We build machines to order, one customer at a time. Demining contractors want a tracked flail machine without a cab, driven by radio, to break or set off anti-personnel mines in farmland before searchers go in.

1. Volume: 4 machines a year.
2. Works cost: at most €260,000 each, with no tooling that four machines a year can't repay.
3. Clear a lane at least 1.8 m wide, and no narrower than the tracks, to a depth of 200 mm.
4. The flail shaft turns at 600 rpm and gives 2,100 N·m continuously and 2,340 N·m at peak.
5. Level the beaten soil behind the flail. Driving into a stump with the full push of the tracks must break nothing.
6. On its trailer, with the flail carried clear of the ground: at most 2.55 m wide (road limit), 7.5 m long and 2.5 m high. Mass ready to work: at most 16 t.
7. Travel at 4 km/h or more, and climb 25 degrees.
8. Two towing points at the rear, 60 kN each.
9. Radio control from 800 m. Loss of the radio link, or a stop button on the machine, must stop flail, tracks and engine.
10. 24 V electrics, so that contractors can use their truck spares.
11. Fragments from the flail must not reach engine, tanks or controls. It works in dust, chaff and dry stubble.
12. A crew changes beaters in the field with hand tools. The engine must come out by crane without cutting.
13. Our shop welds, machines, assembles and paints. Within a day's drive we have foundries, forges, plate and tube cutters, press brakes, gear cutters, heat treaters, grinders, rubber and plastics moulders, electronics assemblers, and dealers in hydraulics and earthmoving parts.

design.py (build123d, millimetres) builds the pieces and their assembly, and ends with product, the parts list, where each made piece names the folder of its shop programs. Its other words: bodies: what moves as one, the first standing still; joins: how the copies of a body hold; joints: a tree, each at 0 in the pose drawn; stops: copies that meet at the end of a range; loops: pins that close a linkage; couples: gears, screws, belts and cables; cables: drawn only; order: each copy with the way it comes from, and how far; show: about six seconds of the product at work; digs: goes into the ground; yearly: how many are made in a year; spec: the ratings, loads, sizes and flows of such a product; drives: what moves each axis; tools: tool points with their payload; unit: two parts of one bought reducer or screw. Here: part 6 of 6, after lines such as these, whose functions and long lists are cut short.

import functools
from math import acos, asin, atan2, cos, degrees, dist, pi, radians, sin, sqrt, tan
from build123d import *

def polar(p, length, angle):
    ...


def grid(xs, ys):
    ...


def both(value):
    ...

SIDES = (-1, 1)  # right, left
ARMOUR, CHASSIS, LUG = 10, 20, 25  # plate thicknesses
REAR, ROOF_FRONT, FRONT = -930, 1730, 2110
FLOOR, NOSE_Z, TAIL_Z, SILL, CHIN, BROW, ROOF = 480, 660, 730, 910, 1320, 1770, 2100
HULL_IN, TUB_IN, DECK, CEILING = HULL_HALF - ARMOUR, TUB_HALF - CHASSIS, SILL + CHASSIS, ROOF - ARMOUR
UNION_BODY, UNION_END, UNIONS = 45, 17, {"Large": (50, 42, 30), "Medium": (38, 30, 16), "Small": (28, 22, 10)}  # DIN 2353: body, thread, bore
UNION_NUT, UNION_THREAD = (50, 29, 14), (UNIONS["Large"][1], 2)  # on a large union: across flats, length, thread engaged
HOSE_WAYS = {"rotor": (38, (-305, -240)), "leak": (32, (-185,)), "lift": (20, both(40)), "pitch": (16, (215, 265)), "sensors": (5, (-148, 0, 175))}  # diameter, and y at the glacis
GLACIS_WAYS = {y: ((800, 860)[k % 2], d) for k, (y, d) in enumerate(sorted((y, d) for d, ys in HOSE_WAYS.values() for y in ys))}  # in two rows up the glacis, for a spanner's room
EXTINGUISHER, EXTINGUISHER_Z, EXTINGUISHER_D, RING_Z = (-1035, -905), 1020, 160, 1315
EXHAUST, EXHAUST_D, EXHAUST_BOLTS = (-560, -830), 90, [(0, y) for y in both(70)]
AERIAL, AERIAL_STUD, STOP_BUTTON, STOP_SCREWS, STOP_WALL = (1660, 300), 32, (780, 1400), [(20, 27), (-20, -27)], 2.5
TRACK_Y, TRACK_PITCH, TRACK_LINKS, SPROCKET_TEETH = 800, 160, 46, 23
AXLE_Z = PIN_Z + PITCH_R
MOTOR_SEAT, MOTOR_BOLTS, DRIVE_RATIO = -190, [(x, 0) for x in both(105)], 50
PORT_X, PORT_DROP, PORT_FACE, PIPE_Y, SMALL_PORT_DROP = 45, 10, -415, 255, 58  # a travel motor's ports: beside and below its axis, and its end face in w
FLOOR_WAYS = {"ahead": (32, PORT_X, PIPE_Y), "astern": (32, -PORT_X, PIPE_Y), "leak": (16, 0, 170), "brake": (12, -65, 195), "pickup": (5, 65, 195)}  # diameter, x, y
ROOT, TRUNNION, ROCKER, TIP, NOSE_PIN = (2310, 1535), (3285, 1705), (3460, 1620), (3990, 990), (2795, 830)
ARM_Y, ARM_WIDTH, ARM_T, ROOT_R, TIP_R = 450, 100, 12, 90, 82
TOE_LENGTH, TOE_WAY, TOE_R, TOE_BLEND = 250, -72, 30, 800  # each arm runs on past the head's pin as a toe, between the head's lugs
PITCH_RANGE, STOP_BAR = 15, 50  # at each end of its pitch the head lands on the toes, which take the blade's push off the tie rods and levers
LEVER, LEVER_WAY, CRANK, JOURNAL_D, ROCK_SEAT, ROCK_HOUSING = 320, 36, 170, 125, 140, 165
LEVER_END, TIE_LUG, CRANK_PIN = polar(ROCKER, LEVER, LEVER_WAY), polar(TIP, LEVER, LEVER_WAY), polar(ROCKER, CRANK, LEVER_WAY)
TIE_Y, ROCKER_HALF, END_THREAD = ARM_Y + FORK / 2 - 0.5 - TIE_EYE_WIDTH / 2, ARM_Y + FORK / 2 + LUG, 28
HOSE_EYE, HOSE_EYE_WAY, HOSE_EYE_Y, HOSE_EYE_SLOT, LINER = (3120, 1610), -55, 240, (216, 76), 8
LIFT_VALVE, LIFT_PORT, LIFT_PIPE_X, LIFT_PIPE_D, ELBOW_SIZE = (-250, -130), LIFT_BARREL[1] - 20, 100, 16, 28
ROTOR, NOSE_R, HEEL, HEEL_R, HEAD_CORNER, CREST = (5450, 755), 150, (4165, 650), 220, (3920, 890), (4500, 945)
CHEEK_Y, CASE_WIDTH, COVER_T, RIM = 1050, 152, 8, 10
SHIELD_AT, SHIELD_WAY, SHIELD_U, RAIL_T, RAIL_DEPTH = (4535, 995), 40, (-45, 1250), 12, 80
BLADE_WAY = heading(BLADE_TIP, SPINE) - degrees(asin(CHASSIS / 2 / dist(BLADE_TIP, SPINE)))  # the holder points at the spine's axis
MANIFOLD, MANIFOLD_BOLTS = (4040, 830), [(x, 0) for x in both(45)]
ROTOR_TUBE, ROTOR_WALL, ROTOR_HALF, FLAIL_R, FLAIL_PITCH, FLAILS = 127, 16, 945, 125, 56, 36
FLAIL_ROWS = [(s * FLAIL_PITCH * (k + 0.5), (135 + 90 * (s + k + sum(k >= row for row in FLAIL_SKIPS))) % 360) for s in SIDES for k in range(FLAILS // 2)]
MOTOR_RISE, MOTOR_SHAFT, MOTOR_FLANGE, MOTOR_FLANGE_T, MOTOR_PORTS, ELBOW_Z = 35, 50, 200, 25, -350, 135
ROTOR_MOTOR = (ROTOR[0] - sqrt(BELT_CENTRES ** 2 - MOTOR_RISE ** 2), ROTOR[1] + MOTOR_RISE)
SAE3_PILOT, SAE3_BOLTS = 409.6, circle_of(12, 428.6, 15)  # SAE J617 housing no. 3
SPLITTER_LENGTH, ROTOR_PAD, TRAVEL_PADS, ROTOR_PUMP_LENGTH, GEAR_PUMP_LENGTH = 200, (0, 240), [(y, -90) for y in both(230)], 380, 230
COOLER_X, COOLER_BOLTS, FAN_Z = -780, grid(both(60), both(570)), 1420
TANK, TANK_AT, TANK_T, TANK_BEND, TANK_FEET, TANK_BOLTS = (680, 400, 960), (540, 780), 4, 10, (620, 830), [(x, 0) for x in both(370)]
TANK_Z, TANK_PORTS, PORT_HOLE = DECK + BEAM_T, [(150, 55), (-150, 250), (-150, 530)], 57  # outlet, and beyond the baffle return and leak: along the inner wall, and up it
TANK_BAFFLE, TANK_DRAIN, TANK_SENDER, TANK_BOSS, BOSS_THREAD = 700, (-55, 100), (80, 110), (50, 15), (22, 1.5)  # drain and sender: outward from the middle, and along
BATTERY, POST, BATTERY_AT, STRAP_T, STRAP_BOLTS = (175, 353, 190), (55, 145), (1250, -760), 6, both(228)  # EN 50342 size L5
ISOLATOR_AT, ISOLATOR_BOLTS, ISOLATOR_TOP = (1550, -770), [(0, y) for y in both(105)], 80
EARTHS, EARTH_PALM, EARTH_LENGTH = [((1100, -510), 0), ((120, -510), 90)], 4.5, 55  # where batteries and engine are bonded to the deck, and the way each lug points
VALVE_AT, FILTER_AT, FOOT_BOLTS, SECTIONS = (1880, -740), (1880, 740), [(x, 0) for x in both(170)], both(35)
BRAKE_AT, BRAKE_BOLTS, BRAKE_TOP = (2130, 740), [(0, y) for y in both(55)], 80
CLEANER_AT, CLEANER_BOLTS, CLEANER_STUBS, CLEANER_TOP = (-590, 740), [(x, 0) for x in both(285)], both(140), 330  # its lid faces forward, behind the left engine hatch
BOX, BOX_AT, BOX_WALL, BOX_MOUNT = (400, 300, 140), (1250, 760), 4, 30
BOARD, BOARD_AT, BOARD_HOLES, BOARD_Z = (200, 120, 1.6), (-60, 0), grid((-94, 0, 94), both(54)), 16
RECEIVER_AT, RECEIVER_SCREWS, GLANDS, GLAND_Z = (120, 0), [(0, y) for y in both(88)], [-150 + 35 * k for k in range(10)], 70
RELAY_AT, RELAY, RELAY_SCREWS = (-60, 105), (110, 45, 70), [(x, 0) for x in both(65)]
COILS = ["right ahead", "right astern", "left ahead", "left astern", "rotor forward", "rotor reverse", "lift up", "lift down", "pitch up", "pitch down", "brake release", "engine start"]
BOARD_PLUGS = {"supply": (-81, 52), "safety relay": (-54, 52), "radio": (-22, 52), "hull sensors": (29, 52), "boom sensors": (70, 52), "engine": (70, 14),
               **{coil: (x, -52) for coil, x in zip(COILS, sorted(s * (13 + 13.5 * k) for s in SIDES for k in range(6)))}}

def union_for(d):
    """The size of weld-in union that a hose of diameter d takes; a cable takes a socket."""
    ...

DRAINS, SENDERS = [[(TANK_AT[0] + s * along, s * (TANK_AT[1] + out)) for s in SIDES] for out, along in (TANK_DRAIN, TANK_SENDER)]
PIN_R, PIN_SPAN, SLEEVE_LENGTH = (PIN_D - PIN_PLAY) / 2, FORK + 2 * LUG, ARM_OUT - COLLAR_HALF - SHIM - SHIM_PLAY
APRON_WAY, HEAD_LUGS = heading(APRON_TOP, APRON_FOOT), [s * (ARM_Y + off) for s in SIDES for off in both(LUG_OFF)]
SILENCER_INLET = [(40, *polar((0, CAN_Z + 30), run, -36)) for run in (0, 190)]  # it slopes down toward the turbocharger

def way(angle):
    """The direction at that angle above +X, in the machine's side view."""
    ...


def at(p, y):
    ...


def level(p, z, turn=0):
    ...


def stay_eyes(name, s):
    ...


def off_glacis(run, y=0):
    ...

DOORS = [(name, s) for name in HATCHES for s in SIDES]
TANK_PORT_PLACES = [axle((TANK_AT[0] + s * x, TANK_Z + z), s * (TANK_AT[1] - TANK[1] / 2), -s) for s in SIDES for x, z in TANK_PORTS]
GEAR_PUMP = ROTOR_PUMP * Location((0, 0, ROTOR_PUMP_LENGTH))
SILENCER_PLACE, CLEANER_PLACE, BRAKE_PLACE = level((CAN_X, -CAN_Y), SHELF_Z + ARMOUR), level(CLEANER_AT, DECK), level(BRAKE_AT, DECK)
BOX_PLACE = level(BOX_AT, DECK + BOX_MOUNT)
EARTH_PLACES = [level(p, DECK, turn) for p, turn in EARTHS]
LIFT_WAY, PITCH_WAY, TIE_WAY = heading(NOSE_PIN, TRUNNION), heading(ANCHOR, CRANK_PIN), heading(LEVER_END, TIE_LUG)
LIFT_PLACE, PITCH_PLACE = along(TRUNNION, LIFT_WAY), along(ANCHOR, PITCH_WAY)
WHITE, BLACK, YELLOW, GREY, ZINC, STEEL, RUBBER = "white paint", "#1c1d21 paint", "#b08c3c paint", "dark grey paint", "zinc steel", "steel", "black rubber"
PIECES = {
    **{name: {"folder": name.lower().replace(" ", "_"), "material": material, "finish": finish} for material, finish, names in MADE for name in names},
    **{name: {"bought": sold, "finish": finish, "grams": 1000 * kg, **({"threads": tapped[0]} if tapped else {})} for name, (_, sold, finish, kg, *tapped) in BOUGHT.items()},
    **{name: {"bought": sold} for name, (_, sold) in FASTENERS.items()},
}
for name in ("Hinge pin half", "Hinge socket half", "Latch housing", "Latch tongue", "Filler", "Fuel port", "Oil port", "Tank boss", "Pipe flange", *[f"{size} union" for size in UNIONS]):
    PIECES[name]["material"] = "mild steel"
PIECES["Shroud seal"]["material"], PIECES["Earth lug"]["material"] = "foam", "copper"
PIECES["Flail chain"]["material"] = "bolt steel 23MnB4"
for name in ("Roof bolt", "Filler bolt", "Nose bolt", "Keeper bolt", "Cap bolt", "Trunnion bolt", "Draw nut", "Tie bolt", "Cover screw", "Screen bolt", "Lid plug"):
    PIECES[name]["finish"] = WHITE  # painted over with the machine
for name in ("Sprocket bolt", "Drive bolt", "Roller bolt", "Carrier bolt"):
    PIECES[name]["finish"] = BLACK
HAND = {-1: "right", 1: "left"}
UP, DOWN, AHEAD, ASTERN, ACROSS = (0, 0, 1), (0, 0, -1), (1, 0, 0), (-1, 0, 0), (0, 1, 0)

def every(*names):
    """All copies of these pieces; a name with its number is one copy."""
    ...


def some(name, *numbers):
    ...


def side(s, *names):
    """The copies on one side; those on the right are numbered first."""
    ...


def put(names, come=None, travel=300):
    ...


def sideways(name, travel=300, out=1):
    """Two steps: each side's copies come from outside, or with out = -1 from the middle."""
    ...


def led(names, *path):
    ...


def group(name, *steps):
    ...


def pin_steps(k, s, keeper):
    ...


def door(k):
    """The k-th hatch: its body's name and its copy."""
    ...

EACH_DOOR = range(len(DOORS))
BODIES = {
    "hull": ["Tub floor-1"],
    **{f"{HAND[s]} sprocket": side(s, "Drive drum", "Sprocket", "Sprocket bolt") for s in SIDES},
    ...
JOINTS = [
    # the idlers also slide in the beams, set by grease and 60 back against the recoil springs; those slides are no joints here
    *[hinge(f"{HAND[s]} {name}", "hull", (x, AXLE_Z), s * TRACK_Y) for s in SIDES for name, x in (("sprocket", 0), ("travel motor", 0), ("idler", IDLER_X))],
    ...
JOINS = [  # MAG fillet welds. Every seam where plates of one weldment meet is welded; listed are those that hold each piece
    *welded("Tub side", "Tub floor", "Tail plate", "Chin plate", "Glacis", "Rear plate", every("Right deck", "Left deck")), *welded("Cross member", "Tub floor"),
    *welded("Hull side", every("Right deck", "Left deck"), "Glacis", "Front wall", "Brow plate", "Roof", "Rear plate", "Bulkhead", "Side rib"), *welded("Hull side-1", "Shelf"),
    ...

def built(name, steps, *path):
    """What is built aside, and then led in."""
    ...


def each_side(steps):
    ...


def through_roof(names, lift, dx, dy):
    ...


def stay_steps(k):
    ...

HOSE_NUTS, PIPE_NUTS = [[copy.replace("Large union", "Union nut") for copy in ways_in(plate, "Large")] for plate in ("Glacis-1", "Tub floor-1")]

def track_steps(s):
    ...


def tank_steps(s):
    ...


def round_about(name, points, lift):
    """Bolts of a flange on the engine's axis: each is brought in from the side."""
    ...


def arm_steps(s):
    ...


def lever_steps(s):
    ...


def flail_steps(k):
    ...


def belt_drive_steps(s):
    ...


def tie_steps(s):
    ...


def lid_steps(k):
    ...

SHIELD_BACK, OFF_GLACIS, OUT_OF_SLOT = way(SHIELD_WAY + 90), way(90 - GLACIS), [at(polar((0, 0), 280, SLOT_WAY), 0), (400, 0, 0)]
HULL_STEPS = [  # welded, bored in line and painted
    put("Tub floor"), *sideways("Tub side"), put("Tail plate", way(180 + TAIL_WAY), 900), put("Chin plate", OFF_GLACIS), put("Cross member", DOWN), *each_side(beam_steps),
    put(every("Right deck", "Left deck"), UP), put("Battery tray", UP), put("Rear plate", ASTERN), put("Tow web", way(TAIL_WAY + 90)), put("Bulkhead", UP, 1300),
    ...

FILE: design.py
POWER_STEPS = [  # through the roof
    *[step for k in EACH_DOOR for step in stay_steps(k)], *each_side(tank_steps),
    through_roof("Brake valve", 110, -950, -600), through_roof("Brake valve bolt", 150, -950, -600),
    *[step for name, s in (("Valve block", -1), ("Oil filter", 1)) for step in (through_roof(name, 100, -700, -600 * s), through_roof(side(s, "Foot bolt"), 400, -750, -600 * s))],
    put("Earth lug", UP, 1300), put("Earth bolt", UP, 1300),
    through_roof("Isolator", 20, -100, 600), through_roof("Isolator bolt", 150, -100, 600), through_roof("Battery-1", 20, 0, 600), through_roof("Battery-2", 20, 0, 600),
    group("strap", put("Battery strap"), put("Battery pad", DOWN)), through_roof(["@strap"], 220, 0, 600), through_roof("Strap bolt", 40, 0, 600),
    group("controls", put("Control box"), put(every("Driver board", "Radio receiver", "Safety relay"), UP), put(every("Board screw", "Receiver screw", "Relay screw"), UP, 20),
          put("Control box lid", UP), put("Box screw", UP, 20)),
    through_roof("Box mount", 30, 0, -600), through_roof(["@controls"], 20, 0, -600), through_roof("Box bolt", 170, 0, -600),
    led("Silencer", (0, 600, 0), (60, 0, 0), (0, 0, 600)), led("Shelf bolt", (0, 0, 30), (0, 600, 0), (60, 0, 0), (0, 0, 600)),
    through_roof("Air cleaner", 20, 100, -600), led("Cleaner bolt", (0, 0, 30), (0, -160, 0), (100, 0, 0), (0, 0, 1300)), put("Spark arrester", UP), put("Arrester bolt", UP, 30),
    put("Stop box", ASTERN), put("Stop screw", ASTERN, 60), through_roof("Stop nut", 0, 200, -500), put(every("Stop lid", "Stop button"), ASTERN),
    put("Aerial", UP), through_roof("Aerial nut", -600, -400, 0), through_roof("Shroud seal", 0, 100, 0), through_roof("Cooler pack", 0, 40, 0),
    put("Cooler bolt", UP, 40), put("Engine mount", UP, 40),
    *built("power pack", [
        put("Engine"), put("Pump splitter", AHEAD), *round_about("Splitter bolt", SAE3_BOLTS, 35), put("Travel pump", AHEAD),
        *[led(every("Travel pump bolt")[k::2], (50, 0, 0), (0, 0, 600 * s)) for k, s in enumerate(SIDES)], put("Rotor pump", AHEAD),
        *[led(side(s, "Rotor pump bolt"), (55, 0, 0), (0, 600 * s, 0)) for s in SIDES], put("Gear pump", AHEAD), put("Gear pump bolt", AHEAD, 40)],
        (0, 0, 5), (80, 0, 0), (0, 0, 1600)),
    put("Engine bolt", UP, 50),
]
BOOM_STEPS = [
    group("right arm", *arm_steps(-1)), put(["@right arm"]), put(every("Root tube", "Tip tube"), ACROSS), put("Anchor lug", ACROSS, 600),
    *built("left arm", arm_steps(1), (0, 500, 0)), put("Hose liner", way(HOSE_EYE_WAY), 30),
    put(some("Pivot bush", 1, 3, 5, 7), (0, -1, 0), 60), put(some("Pivot bush", 2, 4, 6, 8), ACROSS, 60), *sideways("Rocker bush", 120),
    *built("cranks", [put("Rocker shaft"), *sideways("Crank"), *sideways("Rocker hub")], at(polar((0, 0), 400, LEVER_WAY), 0)), *each_side(lever_steps),
    put("Draw rod", ACROSS, 1200), *sideways("Lever cap", 60), *sideways("Draw nut", 60), *sideways("Rocker nipple", 30),
    put(every("Pitch barrel", "Pitch rod"), way(PITCH_WAY - 90), 400), *pin_steps(6, 1, "crank"), *pin_steps(7, 1, "anchor"),
    group("lift cylinder", put(every("Lift barrel", "Lift pipe", "Lift rod")), *sideways("Trunnion bush", 100), put("Collar nipple", way(LIFT_WAY), 20)), put(["@lift cylinder"], way(LIFT_WAY), 1400),
    put("Trunnion shim", way(LIFT_WAY), 200), *sideways("Trunnion pin", 500), *sideways("Trunnion cap", 60), *sideways("Cap bolt", 60),
    *sideways("Trunnion bolt", 60),
]
ROTOR_STEPS = [
    put("Rotor tube"), *sideways("Rotor stub"), *[put(every("Flail lug")[2 * k:2 * k + 2], way(angle), 100) for k, (_, angle) in enumerate(FLAIL_ROWS)],
    *sideways("Wrap guard"), *sideways("Seal ring"),
]
HEAD_STEPS = [
    put("Spine tube"), *sideways("Inner head lug", 800), *sideways("Pitch stop"), *sideways("Outer head lug", 700), *sideways("Head cheek"), put("Blade holder", way(BLADE_WAY + 180)),
    put("Holder rib", way(205)), put("Blade back", ASTERN), put("Apron", way(APRON_WAY + 90)),
    *sideways("Case top"), *sideways("Case skid"), *sideways("Case nose"), *sideways("Cover post"), *sideways("Tension block"), put("Shield", way(SHIELD_WAY), 1500),
    put("Truss post", SHIELD_BACK), put(every("Truss brace", "Truss strut"), SHIELD_BACK), put(every("Outer chord", "Inner chord"), SHIELD_BACK),
    put("Top chord", way(SHIELD_WAY + 45)), *sideways("Side rail"), put("Front rail", AHEAD),
    *built("rotor", ROTOR_STEPS, *OUT_OF_SLOT), *each_side(belt_drive_steps), put("Manifold", ACROSS, 100), put("Manifold bolt", ACROSS, 160),
    *[step for k in sorted(range(1, FLAILS + 1), key=lambda k: -FLAIL_ROWS[k - 1][1]) for step in flail_steps(k)],  # as they are changed in the field
    put("Blade", way(BLADE_WAY - 90), 100), put("Blade bolt", way(BLADE_WAY - 90), 50),
    *sideways("Side curtain"), *sideways("Rear curtain"), *sideways("Side strip"), *sideways("Side curtain bolt", 40),
    put("Front curtain", AHEAD), put("Front strip", AHEAD), put("Front curtain bolt", AHEAD, 40),
]
ORDER = [
    *HULL_STEPS, *each_side(track_steps), put("Motor guard", DOWN, 250), put("Guard bolt", DOWN, 40), put("Belly cover", DOWN), put("Belly bolt", DOWN, 50), *POWER_STEPS,
    group("boom", *BOOM_STEPS), put(["@boom"], way(20), 500), *pin_steps(1, -1, "root"), *pin_steps(2, 1, "root"), *pin_steps(5, 1, "nose"),
    *built("head", HEAD_STEPS, at(polar((0, 0), 120, TOE_WAY), 0), (500, 0, 0)), *pin_steps(3, 1, "tip"), *pin_steps(4, -1, "tip"), *each_side(tie_steps),
    *lid_steps(1), *lid_steps(2), put(every("Roof bolt", "Lid plug", "Lid screen"), UP, 40), put("Screen bolt", UP, 30),
    put("Filler cover", UP), put("Filler bolt", UP, 40), put("Extinguisher", UP, 500),
    *built("prop", [put("Prop back"), put("Prop leg", ASTERN)], (-300, 0, 0)), put("Prop bolt", ASTERN, 150),
    put("Nose lid", OFF_GLACIS, 100), put("Nose bolt", OFF_GLACIS, 50), put(HOSE_NUTS, OFF_GLACIS, 30),
]


def line(d, finish, *corners, ease=None):
    """A hose or cable along straights with rounded corners. The name of a body among the corners says what carries those after it."""
    body, points = "hull", []
    for corner in corners:
        if isinstance(corner, str):
            body = corner
        else:
            points.append((body, Vector(corner)))
    through = []
    for k, ((a, p), (b, q)) in enumerate(zip(points, points[1:])):
        run, first, last = q - p, k == 0, k == len(points) - 2
        back = min(ease or 4.5 * d, run.length / (1 if first or last else 2))
        stations = [(a, 0 if first else back), (b, run.length - (0 if last else back))]
        through += [[on, list(p + run.normalized() * s), list(run.normalized())] for on, s in stations[:1 + (stations[1][1] - stations[0][1] > 1)]]
    return {"d": d, "finish": finish, "through": through}


def spot(location, *point):
    return tuple((location * Location(point)).position)


def in_plane(y, *points):
    return [at(p, y) for p in points]


PLUGS = {**{name: spot(BOX_PLACE * level(BOARD_AT, BOARD_Z), *p, BOARD[2]) for name, p in BOARD_PLUGS.items()}, "stop button": spot(BOX_PLACE * level(RELAY_AT, BOARD_Z), 55, 0, 45)}

def from_box(gland, seat, plug, *corners, d=5, **more):
    """A cable from its plug in the control box, out through one of the three seats of a gland."""
    x, z = polar((BOX_AT[0] + GLANDS[gland], DECK + BOX_MOUNT + GLAND_Z), 4, 90 + 120 * seat)
    top, wall, high = PLUGS[plug], BOX_AT[1] - BOX[1] / 2, z + (10 if plug in COILS else 35)
    rise = [(top[0] + 60, y, top[2]) for y in (top[1], wall + 60)] if plug == "stop button" else [(*top[:2], high)]
    return line(d, BLACK_SHEATH, top, *rise, (x, wall + 35, z), (x, wall - 90, z), *corners, **more)


HOSE, BLACK_SHEATH, RED_SHEATH = RUBBER, "black plastic", "red plastic"
TO_EYE = [polar(HOSE_EYE, run, HOSE_EYE_WAY) for run in (-300, 130)]
COUPLING, COUPLING_WAY, COUPLING_LENGTH = (3700, 880), -35, 110  # the head's hoses part here
VALVE_TOP, MANIFOLD_FACE, PORT_Y = DECK + 130, PIN_SPAN / 2 - ARM_Y + 130, CHEEK_Y + MOTOR_PORTS
ELBOW, LEAK_Z, PICKUP_Z = [ROTOR_MOTOR[1] + z for z in (ELBOW_Z, 80, 185)]
LIFT_X, PITCH_X = [VALVE_AT[0] + x for x in SECTIONS]
SPEED_Y, LIFT_Y, PITCH_Y = HOSE_WAYS["sensors"][1]
FUEL_OUT, FUEL_BACK, FUEL_LEAK, OIL_OUT, OIL_BACK, OIL_LEAK = [spot(p, 0, 0, 25) for p in TANK_PORT_PLACES]
MINUS, LINK_A, LINK_B, PLUS = [(BATTERY_AT[0] + e * (BATTERY[0] / 2 - POST[0]), BATTERY_AT[1] + s * POST[1], DECK + BATTERY[2] - 2) for e, s in ((-1, 1), (-1, -1), (1, -1), (1, 1))]
RECEIVER, RELAY_TOP, COOLER_FACE = spot(BOX_PLACE * level(RECEIVER_AT, BOARD_Z), 0, 0, 55), spot(BOX_PLACE * level(RELAY_AT, BOARD_Z), 0, 0, RELAY[2]), COOLER_X + 90
AIR_IN, AIR_OUT = [spot(CLEANER_PLACE, x, 0, CLEANER_TOP) for x in CLEANER_STUBS]


def inner_end(d):
    """How far in from a plate's outer face the union or socket for a line of diameter d ends."""
    return UNION_END + (UNION_BODY if union_for(d) else CHASSIS)


def to_glacis(y):
    """Inside the nose, up to the union or socket at y."""
    run, d = GLACIS_WAYS[y]
    return [spot(off_glacis(run, y), 0, 0, -z) for z in (250, inner_end(d))]


def from_glacis(y):
    run, d = GLACIS_WAYS[y]
    return [spot(off_glacis(run, y), 0, 0, z) for z in (UNION_END + (UNION_NUT[1] - UNION_NUT[2]) * (union_for(d) == "Large"), 150)]


def over_boom(y, drop=0):
    """From the glacis, over the boom's root and through the eye on the arm."""
    return [*from_glacis(y), at((2280, 1690 - drop), y), "boom", *in_plane(y, (2540, 1880 - drop), *TO_EYE)]


def to_head(y, *points):
    return [*over_boom(y), at((3430, 1070), y), "head", *in_plane(y, *points)]


def head_hose(d, y, rise, port):
    """From the glacis to its coupling, the coupling, and on to a port (y, z) of the manifold."""
    start = (COUPLING[0], COUPLING[1] + rise)
    end = polar(start, COUPLING_LENGTH, COUPLING_WAY)
    return [line(d, HOSE, *to_head(y, polar(start, -90, COUPLING_WAY), start), ease=330), line(d + 14, ZINC, "head", *in_plane(y, start, end)),
            line(d, HOSE, "head", *in_plane(y, end, polar(end, 60, COUPLING_WAY)), (MANIFOLD[0] - 65, *port))]


def to_pitch(y, x, z):
    """To that point of the pitch cylinder's valve."""
    return [*over_boom(y, 60), at((3480, 1480), y), "pitch barrel", spot(PITCH_PLACE, x, -y, z), spot(PITCH_PLACE, x, -110, z)]


def under_boom(y):
    """From the glacis, in a hanging loop to the lift cylinder's valve."""
    sag = (y + 40) / 3
    return [*from_glacis(y), at((2300, 1600), y), "boom", *in_plane(y, (2490, 1580), (2610, 1180 - sag)), "lift barrel", at((2930, 1160 - sag), y), spot(LIFT_PLACE, 140, -0.6 * y, LIFT_VALVE[0])]


def under_floor(s, name):
    """From a travel motor's end up to the floor."""
    d, x, y = FLOOR_WAYS[name]
    z = AXLE_Z - SMALL_PORT_DROP
    return line(d, HOSE if union_for(d) else BLACK_SHEATH, (x, s * (TRACK_Y + PORT_FACE), z), (x, s * y, z), (x, s * y, FLOOR - UNION_END))


def over_floor(s, name, high, x1):
    """Up from the floor, and forward to x1."""
    d, x, y = FLOOR_WAYS[name]
    return [(x, s * y, FLOOR + inner_end(d)), (x, s * y, high), (x1, s * y, high)]


GEAR_PUMP_X, PUMP_Z = spot(GEAR_PUMP, 0, 0, 0)[::2]
TO_SILENCER = spot(SILENCER_PLACE, *SILENCER_INLET[1])
# Oil. The tandem pump draws on the left tank. Its 45 cm3 charge the three closed circuits at 25 bar through the filter, and release the brakes through the brake valve;
#   Its 22 cm3 feed the valve bank. What the filter's relief valve spills and the valve bank's return go home through the cooler, or by its bypass while the oil is cold.
#   Each rotor motor flushes 15 l/min of hot loop oil out through its case. That and all leak oil gather in the rotor pump's case, which drains straight into the tank
#   by a port of its own below the oil's level, so that the cooler's back pressure stands on no shaft seal.
#   Every line that leaves the hull ends at a union or socket in the plate. Under the floor the travel circuits are steel pipe; above it their hoses have swept 90 degree ends.
#   Hose ends, their reducers, plugs and clamps are not drawn
HOSES = [
    # rotor: closed circuit, shared out on the head, and the motors' leak oil
    *[line(HOSE_WAYS["rotor"][0], HOSE, (1150, -120, z), (1150, y - 40, z), (1500, y - 40, z - 60), *to_glacis(y), ease=330) for y, z in zip(HOSE_WAYS["rotor"][1], (1290, 1200))],
    *[line(HOSE_WAYS["leak"][0], HOSE, (1195, -120, 1245), (1195, y - 20, 1245), (1500, y - 20, 1185), *to_glacis(y), ease=330) for y in HOSE_WAYS["leak"][1]],
    *[part for y, rise, port in zip(HOSE_WAYS["rotor"][1], (-15, 25), ((-330, 800), (-280, 860))) for part in head_hose(HOSE_WAYS["rotor"][0], y, rise, port)],
    *head_hose(HOSE_WAYS["leak"][0], *HOSE_WAYS["leak"][1], -15, (-255, 805)),
    *[line(28, HOSE, "head", (MANIFOLD[0] + dx, MANIFOLD_FACE, 860), (MANIFOLD[0] + dx, turn, 860), (ROTOR_MOTOR[0] + elbow, turn, ELBOW), (ROTOR_MOTOR[0] + elbow, -PORT_Y, ELBOW),
           ease=95) for dx, elbow, turn in ((-45, 35, -70), (0, -35, -130))],
    *[line(28, HOSE, "head", (MANIFOLD[0] + dx, MANIFOLD_FACE, 800), (MANIFOLD[0] + dx, 0, 800), (ROTOR_MOTOR[0] + dx, 230, ELBOW), (ROTOR_MOTOR[0] + dx, PORT_Y, ELBOW)) for dx in both(35)],
    *[line(22, HOSE, "head", (ROTOR_MOTOR[0], s * PORT_Y, LEAK_Z), (ROTOR_MOTOR[0], 20 * s - 285, LEAK_Z), (MANIFOLD[0] + 65, 20 * s - 285, 830)) for s in SIDES],
    # lift and pitch
    *[line(HOSE_WAYS["lift"][0], HOSE, (LIFT_X, VALVE_AT[1] + y, VALVE_TOP), (LIFT_X, VALVE_AT[1] + y, 1270 - y), (LIFT_X, y, 1270 - y), *to_glacis(y)) for y in HOSE_WAYS["lift"][1]],
    *[line(HOSE_WAYS["lift"][0], HOSE, *under_boom(y), ease=300) for y in HOSE_WAYS["lift"][1]],
    *[line(HOSE_WAYS["pitch"][0], HOSE, (PITCH_X, VALVE_AT[1] + off, VALVE_TOP), (PITCH_X, VALVE_AT[1] + off, 1290 - off), (PITCH_X, y, 1290 - off), *to_glacis(y))
      for off, y in zip(both(25), HOSE_WAYS["pitch"][1][::-1])],
    *[line(HOSE_WAYS["pitch"][0], HOSE, *to_pitch(y, 0, 210 - off), ease=330) for off, y in zip(both(25), HOSE_WAYS["pitch"][1])],
    # travel: closed circuits, leak oil and brake release
    *[under_floor(s, name) for s in SIDES for name in ("leak", "brake")],
    *[line(FLOOR_WAYS[name][0], HOSE, *over_floor(s, name, high, port), (port, s * FLOOR_WAYS[name][2], 815))
      for s in SIDES for name, high, port in (("ahead", 645, 1110), ("astern", 705, 1040), ("leak", 600, 1075))],
    *[line(20, HOSE, (1100, s * 230, 1005), (1100, s * 230, 1170), (1100, s * 120, 1170)) for s in SIDES],
    *[line(FLOOR_WAYS["brake"][0], HOSE, *over_floor(s, "brake", 590, 1720), (x, 400, 590), (x, 400, 1100), (x, 600, 1100), (*top, 1100), (*top, DECK + BRAKE_TOP))
      for s, x in zip(SIDES, (1990, 1960)) for top in [(BRAKE_AT[0] - 15 * s, BRAKE_AT[1])]],
    line(12, HOSE, (FILTER_AT[0] + 80, BRAKE_AT[1], 985), (BRAKE_AT[0] - 40, BRAKE_AT[1], 985)),
    line(12, HOSE, (BRAKE_AT[0], BRAKE_AT[1] - 35, 985), (BRAKE_AT[0], 560, 985), (1975, 560, 1060), (1975, 300, 1060), (1450, -70, 1150), (1220, -70, 1150)),
    # suction, the valve bank's supply and return, the charge, and the way home
    line(60, HOSE, OIL_OUT, (OIL_OUT[0], 410, OIL_OUT[2]), (950, 380, PUMP_Z), (GEAR_PUMP_X + 110, 340, PUMP_Z), (GEAR_PUMP_X + 110, 40, PUMP_Z)),
    line(22, HOSE, (GEAR_PUMP_X + GEAR_PUMP_LENGTH, 0, PUMP_Z), (1560, 0, PUMP_Z), (1775, -330, 1400), (1775, VALVE_AT[1] - 30, 1400), (1775, VALVE_AT[1] - 30, VALVE_TOP)),
    line(22, HOSE, (1775, VALVE_AT[1] + 30, VALVE_TOP), (1775, VALVE_AT[1] + 30, 1300), (1775, 0, 1300), (1450, 380, 1560), (COOLER_FACE, 380, 1560)),
    line(28, HOSE, (GEAR_PUMP_X + 70, 0, PUMP_Z + 65), (GEAR_PUMP_X + 70, 0, 1440), (1790, 200, 1440), (1790, 600, 1400), (1690, FILTER_AT[1], 1230), (1690, FILTER_AT[1], 985),
         (FILTER_AT[0] - 80, FILTER_AT[1], 985)),
    *[line(20, HOSE, (FILTER_AT[0] + x, FILTER_AT[1] - 70, 990), (FILTER_AT[0] + x, 560, 990), (FILTER_AT[0] + x, 560, 1160), (FILTER_AT[0] + x, 350, 1160), (1700, 350, z),
           (1450, y, z), (end, y, z)) for x, y, z, end in ((-30, 230, 910, 1140), (10, -230, 880, 1140), (50, 80, 1150, 1220))],
    line(28, HOSE, (FILTER_AT[0] + 65, 690, DECK + 100), (FILTER_AT[0] + 65, 690, 1560), (1450, 690, 1560), (1050, 450, 1650), (COOLER_FACE, 450, 1650)),
    line(48, HOSE, (1150, 0, 1360), (1150, 0, 1560), (800, 340, OIL_LEAK[2]), (OIL_LEAK[0], 340, OIL_LEAK[2]), OIL_LEAK),
    line(48, HOSE, (COOLER_FACE, 400, OIL_BACK[2]), (OIL_BACK[0], 400, OIL_BACK[2]), OIL_BACK),
    # engine: fuel, water, air and exhaust
    line(14, HOSE, FUEL_OUT, (FUEL_OUT[0], -190, FUEL_OUT[2])),
    line(12, HOSE, FUEL_BACK, (FUEL_BACK[0], -400, FUEL_BACK[2]), (FUEL_BACK[0], -400, 1500), (FUEL_BACK[0], 40, 1500), (510, 40, 1500)),
    line(10, HOSE, FUEL_LEAK, (FUEL_LEAK[0], -480, FUEL_LEAK[2]), (620, -480, 1330), (620, -60, 1330), (510, -60, 1330)),
    line(50, HOSE, (-330, 0, 1580), (-330, 0, 1870), (COOLER_FACE, 0, 1870)), line(50, HOSE, (COOLER_FACE, -160, 990), (-440, -160, 990)),
    line(100, HOSE, AIR_IN, (*AIR_IN[:2], 1950), (-520, 480, 1990)),  # it draws from under the roof's screen
    line(90, HOSE, AIR_OUT, (*AIR_OUT[:2], 1750), (-250, 290, 1920), (625, 290, 1920), (625, -260, 1470), (220, -260, 1470)),
    line(55, HOSE, (145, -260, 1555), (145, -260, 1870), (COOLER_FACE, -150, 1870)), line(55, HOSE, (COOLER_FACE, 172, 1860), (-200, 172, 1800), (-200, 172, 1460)),
    line(EXHAUST_D, "stainless steel", (-80, -260, 1470), (TO_SILENCER[0], -260, 1470), TO_SILENCER, ease=300),
    # the extinguisher's hose
    line(18, HOSE, *in_plane(EXTINGUISHER[1], *[(EXTINGUISHER[0] - x, EXTINGUISHER_Z + z) for x, z in ((16, 425), (105, 425), (105, 165))])),
]
# Rails. Two 12 V batteries in series give 24 V to the isolator by 70 mm2 leads. From its battery side, 25 mm2 go through the 125 A fuse to the engine's 100 A alternator.
#   From its switched side, 70 mm2 go through the 400 A fuse to the starter, and 2.5 mm2 through the 15 A fuse to the board and its own 10 A fuse.
#   The engine's block is the return for starter and alternator. Battery minus and the block are each bonded to the hull by 70 mm2, so a lead that chafes on it blows its fuse.
#   SAFE, 24 V 7 A: from the board's fuse through the safety relay's two force-guided contacts in series. Each of its two channels runs from the board's switch Q13 through one contact
#   of the hull's stop button and one stop relay of the receiver, which also opens when the radio is lost. It closes again only on a reset by radio, and only if both contacts had opened.
#   SAFE feeds the coils' switches and, through a 3 A fuse, the engine's run input, so a stop centres the pumps, lets the spring brakes on, shuts the load-holding valves and cuts the fuel.
#   The controller's 5 V stay on behind a fuse of their own. Radio, hull sensors and boom sensors have a self-resetting fuse each, so a cut cable stops nothing else.
# Coils, 0.8 A each on a high-side switch of its own, by 2 x 0.75 mm2: Q1 to Q4 the travel pumps, Q5 and Q6 the rotor pump, Q7 to Q10 the lift and pitch valves, Q11 the brake valve,
#   Q12 the engine's start relay. A coil that is off has no voltage on either lead, so a lead that chafes moves nothing. Each returns through a shunt and the common switch Q14;
#   if a current is not the one ordered, the controller opens Q14 and Q13. The fan is on the engine.
# Engine: its plug carries CAN J1939, by which the board sets the speed and reads speed, coolant heat and oil pressure.
# Inputs: the travel motors' pickups, oil temperature and both tanks' levels at the plug "hull sensors"; both rotor motors' pickups, which the toothed belts tie to the rotor,
#   and both cylinders' position sensors at "boom sensors"; the safety relay's signal contact at its plug.
FEED, STARTER, CHARGE, CONTROLS = [(ISOLATOR_AT[0] + x, ISOLATOR_AT[1] + y, DECK + ISOLATOR_TOP) for x, y in ((-15, 10), (15, 60), (15, 10), (-15, 60))]
BATTERY_EARTH, ENGINE_EARTH = [spot(p, EARTH_LENGTH, 0, 8.5) for p in EARTH_PLACES]
SENDER_TOP, AERIAL_X = TANK_Z + TANK[2] + TANK_BOSS[1] + 20, BOX_AT[0] + GLANDS[-1]
WIRING = [
    line(16, BLACK_SHEATH, LINK_A, (LINK_A[0] - 65, LINK_A[1], 1280), (LINK_B[0] + 65, LINK_B[1], 1280), LINK_B, ease=100),
    line(16, RED_SHEATH, PLUS, (*PLUS[:2], 1220), (*FEED[:2], 1220), FEED),
    line(16, RED_SHEATH, STARTER, (*STARTER[:2], 1120), (STARTER[0], -420, 1120), (STARTER[0], -420, 740), (STARTER[0], 420, 740), (420, 420, 740), (420, 420, 910), (420, 290, 910)),
    line(16, BLACK_SHEATH, MINUS, (*MINUS[:2], 1200), (MINUS[0], -450, 1200), (460, -400, 1100), (460, -175, 1100)),
    line(16, BLACK_SHEATH, MINUS, (MINUS[0] + 50, MINUS[1] + 20, 1180), (MINUS[0] + 50, BATTERY_EARTH[1], 1180), (MINUS[0] + 50, *BATTERY_EARTH[1:]), BATTERY_EARTH),
    line(16, BLACK_SHEATH, (ENGINE_EARTH[0], -190, 1000), (ENGINE_EARTH[0], -280, 1000), (ENGINE_EARTH[0], -380, ENGINE_EARTH[2]), ENGINE_EARTH),
    line(10, RED_SHEATH, CHARGE, (*CHARGE[:2], 1150), (CHARGE[0], -400, 1150), (CHARGE[0], -400, 770), (CHARGE[0], 440, 770), (0, 440, 770), (0, 440, 1130), (0, 270, 1130),
         (-260, 270, 1130)),
    from_box(0, 0, "supply", (1100, 440, 1080), (CONTROLS[0], 340, 1080), (*CONTROLS[:2], 1080), CONTROLS),
    from_box(0, 1, "supply", (1115, 440, 1080), (1415, 440, 1080), (1415, -450, 1080), (MINUS[0], -520, 1160), (*MINUS[:2], 1160), MINUS),
    *[from_box(1 + k // 3, k % 3, coil, (1160 + 10 * k, y, 1040), (1035, y, 1033)) for k, (coil, y) in enumerate(zip(COILS, (-320, -140, 320, 140)))],
    *[from_box(2, 1 + k, COILS[4 + k], (1180 + 10 * k, 470, 1430), (1180 + 10 * k, y, 1430), (1035, y, 1388)) for k, y in enumerate(both(90))],
    *[from_box(3 + k // 3, k % 3, COILS[6 + k], (1500, 370, 1040 + 8 * k), (1680, 370, 1360 + 8 * k), (x, -380, 1360 + 8 * k), (x, VALVE_AT[1] + y, 1360 + 8 * k),
               (x, VALVE_AT[1] + y, DECK + 92)) for k, (x, y) in enumerate(grid((LIFT_X, PITCH_X), both(120)))],
    from_box(4, 1, "brake release", (1500, 370, 1072), (1680, 370, 1210), (1780, 400, 1210), (1780, 620, 1210), (2100, 620, 1160), spot(BRAKE_PLACE, 75, 0, 140), spot(BRAKE_PLACE, 75, 0, 67.5)),
    *[from_box(gland, 2, plug, (1230, 490, z), (0, 490, z), (0, 200, z)) for gland, plug, z in ((4, "engine start", 1300), (5, "engine", 1320))],
    *[from_box(5, k, "hull sensors", (1275, 400, 1000), (1275, 400, 545), *over_floor(s, "pickup", 545, 600)[::-1]) for k, s in enumerate(SIDES)],
    *[under_floor(s, "pickup") for s in SIDES],
    *[from_box(6, k, "boom sensors", (1500, 330 + 15 * k, 1020 - 10 * k), (1800, y, 990), *to_glacis(y)) for k, y in enumerate(HOSE_WAYS["sensors"][1])],
    line(5, BLACK_SHEATH, *to_head(SPEED_Y, (3800, 880), (4130, 1000), (ROTOR_MOTOR[0], PICKUP_Z)), ease=330),
    *[line(5, BLACK_SHEATH, "head", (ROTOR_MOTOR[0], SPEED_Y, PICKUP_Z), (ROTOR_MOTOR[0], s * PORT_Y, PICKUP_Z)) for s in SIDES],
    line(5, BLACK_SHEATH, *under_boom(LIFT_Y), ease=300), line(5, BLACK_SHEATH, *to_pitch(PITCH_Y, 25, 210), ease=330),
    from_box(7, 0, "stop button", (1345, 530, 1400), (-830, 545, 1400), (-860, *STOP_BUTTON), (REAR - STOP_WALL, *STOP_BUTTON)),
    from_box(7, 1, "hull sensors", (1560, 380, 1030), (1700, 380, 1180), (1760, 400, 1180), (1810, 680, 1180), (1810, 680, 1030)),
    *[from_box(8, k, "hull sensors", (1570, 520 - 15 * k, 1100), (1570, 520 - 15 * k, 1990), (1570, 680 * s, 1990), (x, 680 * s, 1990), (x, y, 1990), (x, y, SENDER_TOP))
      for k, (s, (x, y)) in enumerate(zip(SIDES[::-1], SENDERS[::-1]))],
    line(5, BLACK_SHEATH, (*AERIAL, ROOF - AERIAL_STUD), (*AERIAL, 1550), (AERIAL_X, 500, 1500), (AERIAL_X, 500, DECK + BOX_MOUNT + GLAND_Z), (AERIAL_X, 650, DECK + BOX_MOUNT + GLAND_Z),
         (AERIAL_X, RECEIVER[1] - 78, RECEIVER[2] - 5)),
    # inside the box: the radio's supply and link, SAFE to and from the relay, and the relay's two channels and reset
    *[line(d, BLACK_SHEATH, p, (*p[:2], 1085), (*q[:2], 1085), q)
      for d, p, q in ((5, PLUGS["radio"], (RECEIVER[0], PLUGS["radio"][1], RECEIVER[2])), (7, PLUGS["safety relay"], (RELAY_TOP[0] - 20, *RELAY_TOP[1:])),
                      (6, (RELAY_TOP[0] + 30, *RELAY_TOP[1:]), (RECEIVER[0], RECEIVER[1] + 70, RECEIVER[2])))],
]
SWING_OUT = {f"flail {k + 1}": (angle + 270) % 360 - 180 for k, (_, angle) in enumerate(FLAIL_ROWS)}

product = {
    "name": "Remote-controlled demining flail",
    "yearly": 4,
    "pieces": PIECES,
    "bodies": BODIES,
    "joins": JOINS,
    "joints": JOINTS,
    "stops": [{"joint": "pitch", "at": end * PITCH_RANGE, "between": [*side(s, "Arm outer plate"), stop]} for s in SIDES for end, stop in zip(both(1), side(s, "Pitch stop"))],
    "loops": [
        {"between": ["lift rod", "hull"], "at": at(NOSE_PIN, 0), "axis": ACROSS},
        {"between": ["pitch rod", "rocker"], "at": at(CRANK_PIN, 0), "axis": ACROSS},
        *[{"between": [f"{HAND[s]} tie rod", "head"], "at": at(TIE_LUG, s * TIE_Y), "axis": ACROSS} for s in SIDES],
        *[{"between": [f"{door(k)[0]} stay rod", "hull"], "at": stay_eyes(*DOORS[k])[1], "axis": AHEAD} for k in EACH_DOOR],
    ],
    "couples": [
        *[{"follows": f"{HAND[s]} travel motor", "drive": f"{HAND[s]} sprocket", "ratio": -DRIVE_RATIO, "between": side(s, "Sun shaft", "Drive drum"), "unit": True} for s in SIDES],
        *[{"follows": f"{HAND[s]} idler", "drive": f"{HAND[s]} sprocket", "between": side(s, "Idler", "Sprocket"), "belt": side(s, "Track chain")[0]} for s in SIDES],
        *[{"follows": copy.lower(), "drive": f"{HAND[s]} sprocket", "between": [copy, *side(s, "Sprocket")], "belt": side(s, "Track chain")[0]}
          for s in SIDES for copy in side(s, "Track roller", "Carrier roller")],
        *[{"follows": f"{HAND[s]} rotor motor", "drive": "rotor", "between": side(s, "Motor pulley", "Rotor pulley"), "belt": side(s, "Drive belt")[0]} for s in SIDES],
    ],
    "drives": [
        # 63 cm3 at 290 and 400 bar through 50:1; 139 l/min gives 265 deg/s, which is 4.9 km/h
        *[{"joint": f"{HAND[s]} sprocket", "by": side(s, "Travel motor", "Travel motor shaft"), "rated": 13000, "peak": 18000, "speed": 265, "brake": True} for s in SIDES],
        # 157 kN at 200 bar and 196 kN at 250 bar, on arms of 0.67 m at the least (lift) and 0.16 m (pitch); their brakes are load-holding valves
        {"joint": "lift", "by": ["Lift barrel-1", "Lift rod-1"], "rated": 105000, "peak": 131000, "speed": 7, "brake": True},
        {"joint": "pitch", "by": ["Pitch barrel-1", "Pitch rod-1"], "rated": 25000, "peak": 31000, "speed": 8, "brake": True},
        # 2 x 180 cm3 at 310 and 345 bar through belts of 56:45; 600 rpm takes 283 l/min. Each motor gives half, but a drive names only one
        {"joint": "rotor", "by": ["Rotor motor-1", "Rotor motor shaft-1"], "rated": 2100, "peak": 2340, "speed": 3600},
    ],
    "tools": [{"on": "Rotor tube-1", "at": at(ROTOR, 0), "payload_kg": 100}],  # the head is the tool; this is the soil that clings to it
    "cables": HOSES + WIRING,
    "order": ORDER,
    "digs": every("Hammer", "Flail chain", "Blade"),
    "show": [
        {"move": {"lift": 18, "pitch": 10}, "seconds": 1.2},
        {"move": SWING_OUT, "seconds": 0.4},
        {"move": {"rotor": 540, "lift": -5, "pitch": 0}, "seconds": 1.5},
        {"move": {"rotor": 1800, "right sprocket": 140, "left sprocket": 140}, "seconds": 2.2, "steady": True},
        {"move": {"rotor": 2160, "lift": 0}, "seconds": 0.9},
        {"move": dict.fromkeys(SWING_OUT, 0), "seconds": 0.4},
    ],
    "spec": {
        "grams": 13_900_000,
        "volts": 24,
        "loads": [{"joint": "rotor", "newton_metres": 2340}, *[{"on": eye, "newtons": 60000, "way": ASTERN} for eye in every("Tow eye")]],
        "flows": [{"of": medium, "bar": 0.1, "in": spot(back, 0, 0, 20), "out": spot(out, 0, 0, 20), "bore": bore}
                  for medium, bore, out, back in zip(("diesel", "oil"), (15, 50), TANK_PORT_PLACES[::len(TANK_PORTS)], TANK_PORT_PLACES[1::len(TANK_PORTS)])],
    },
}
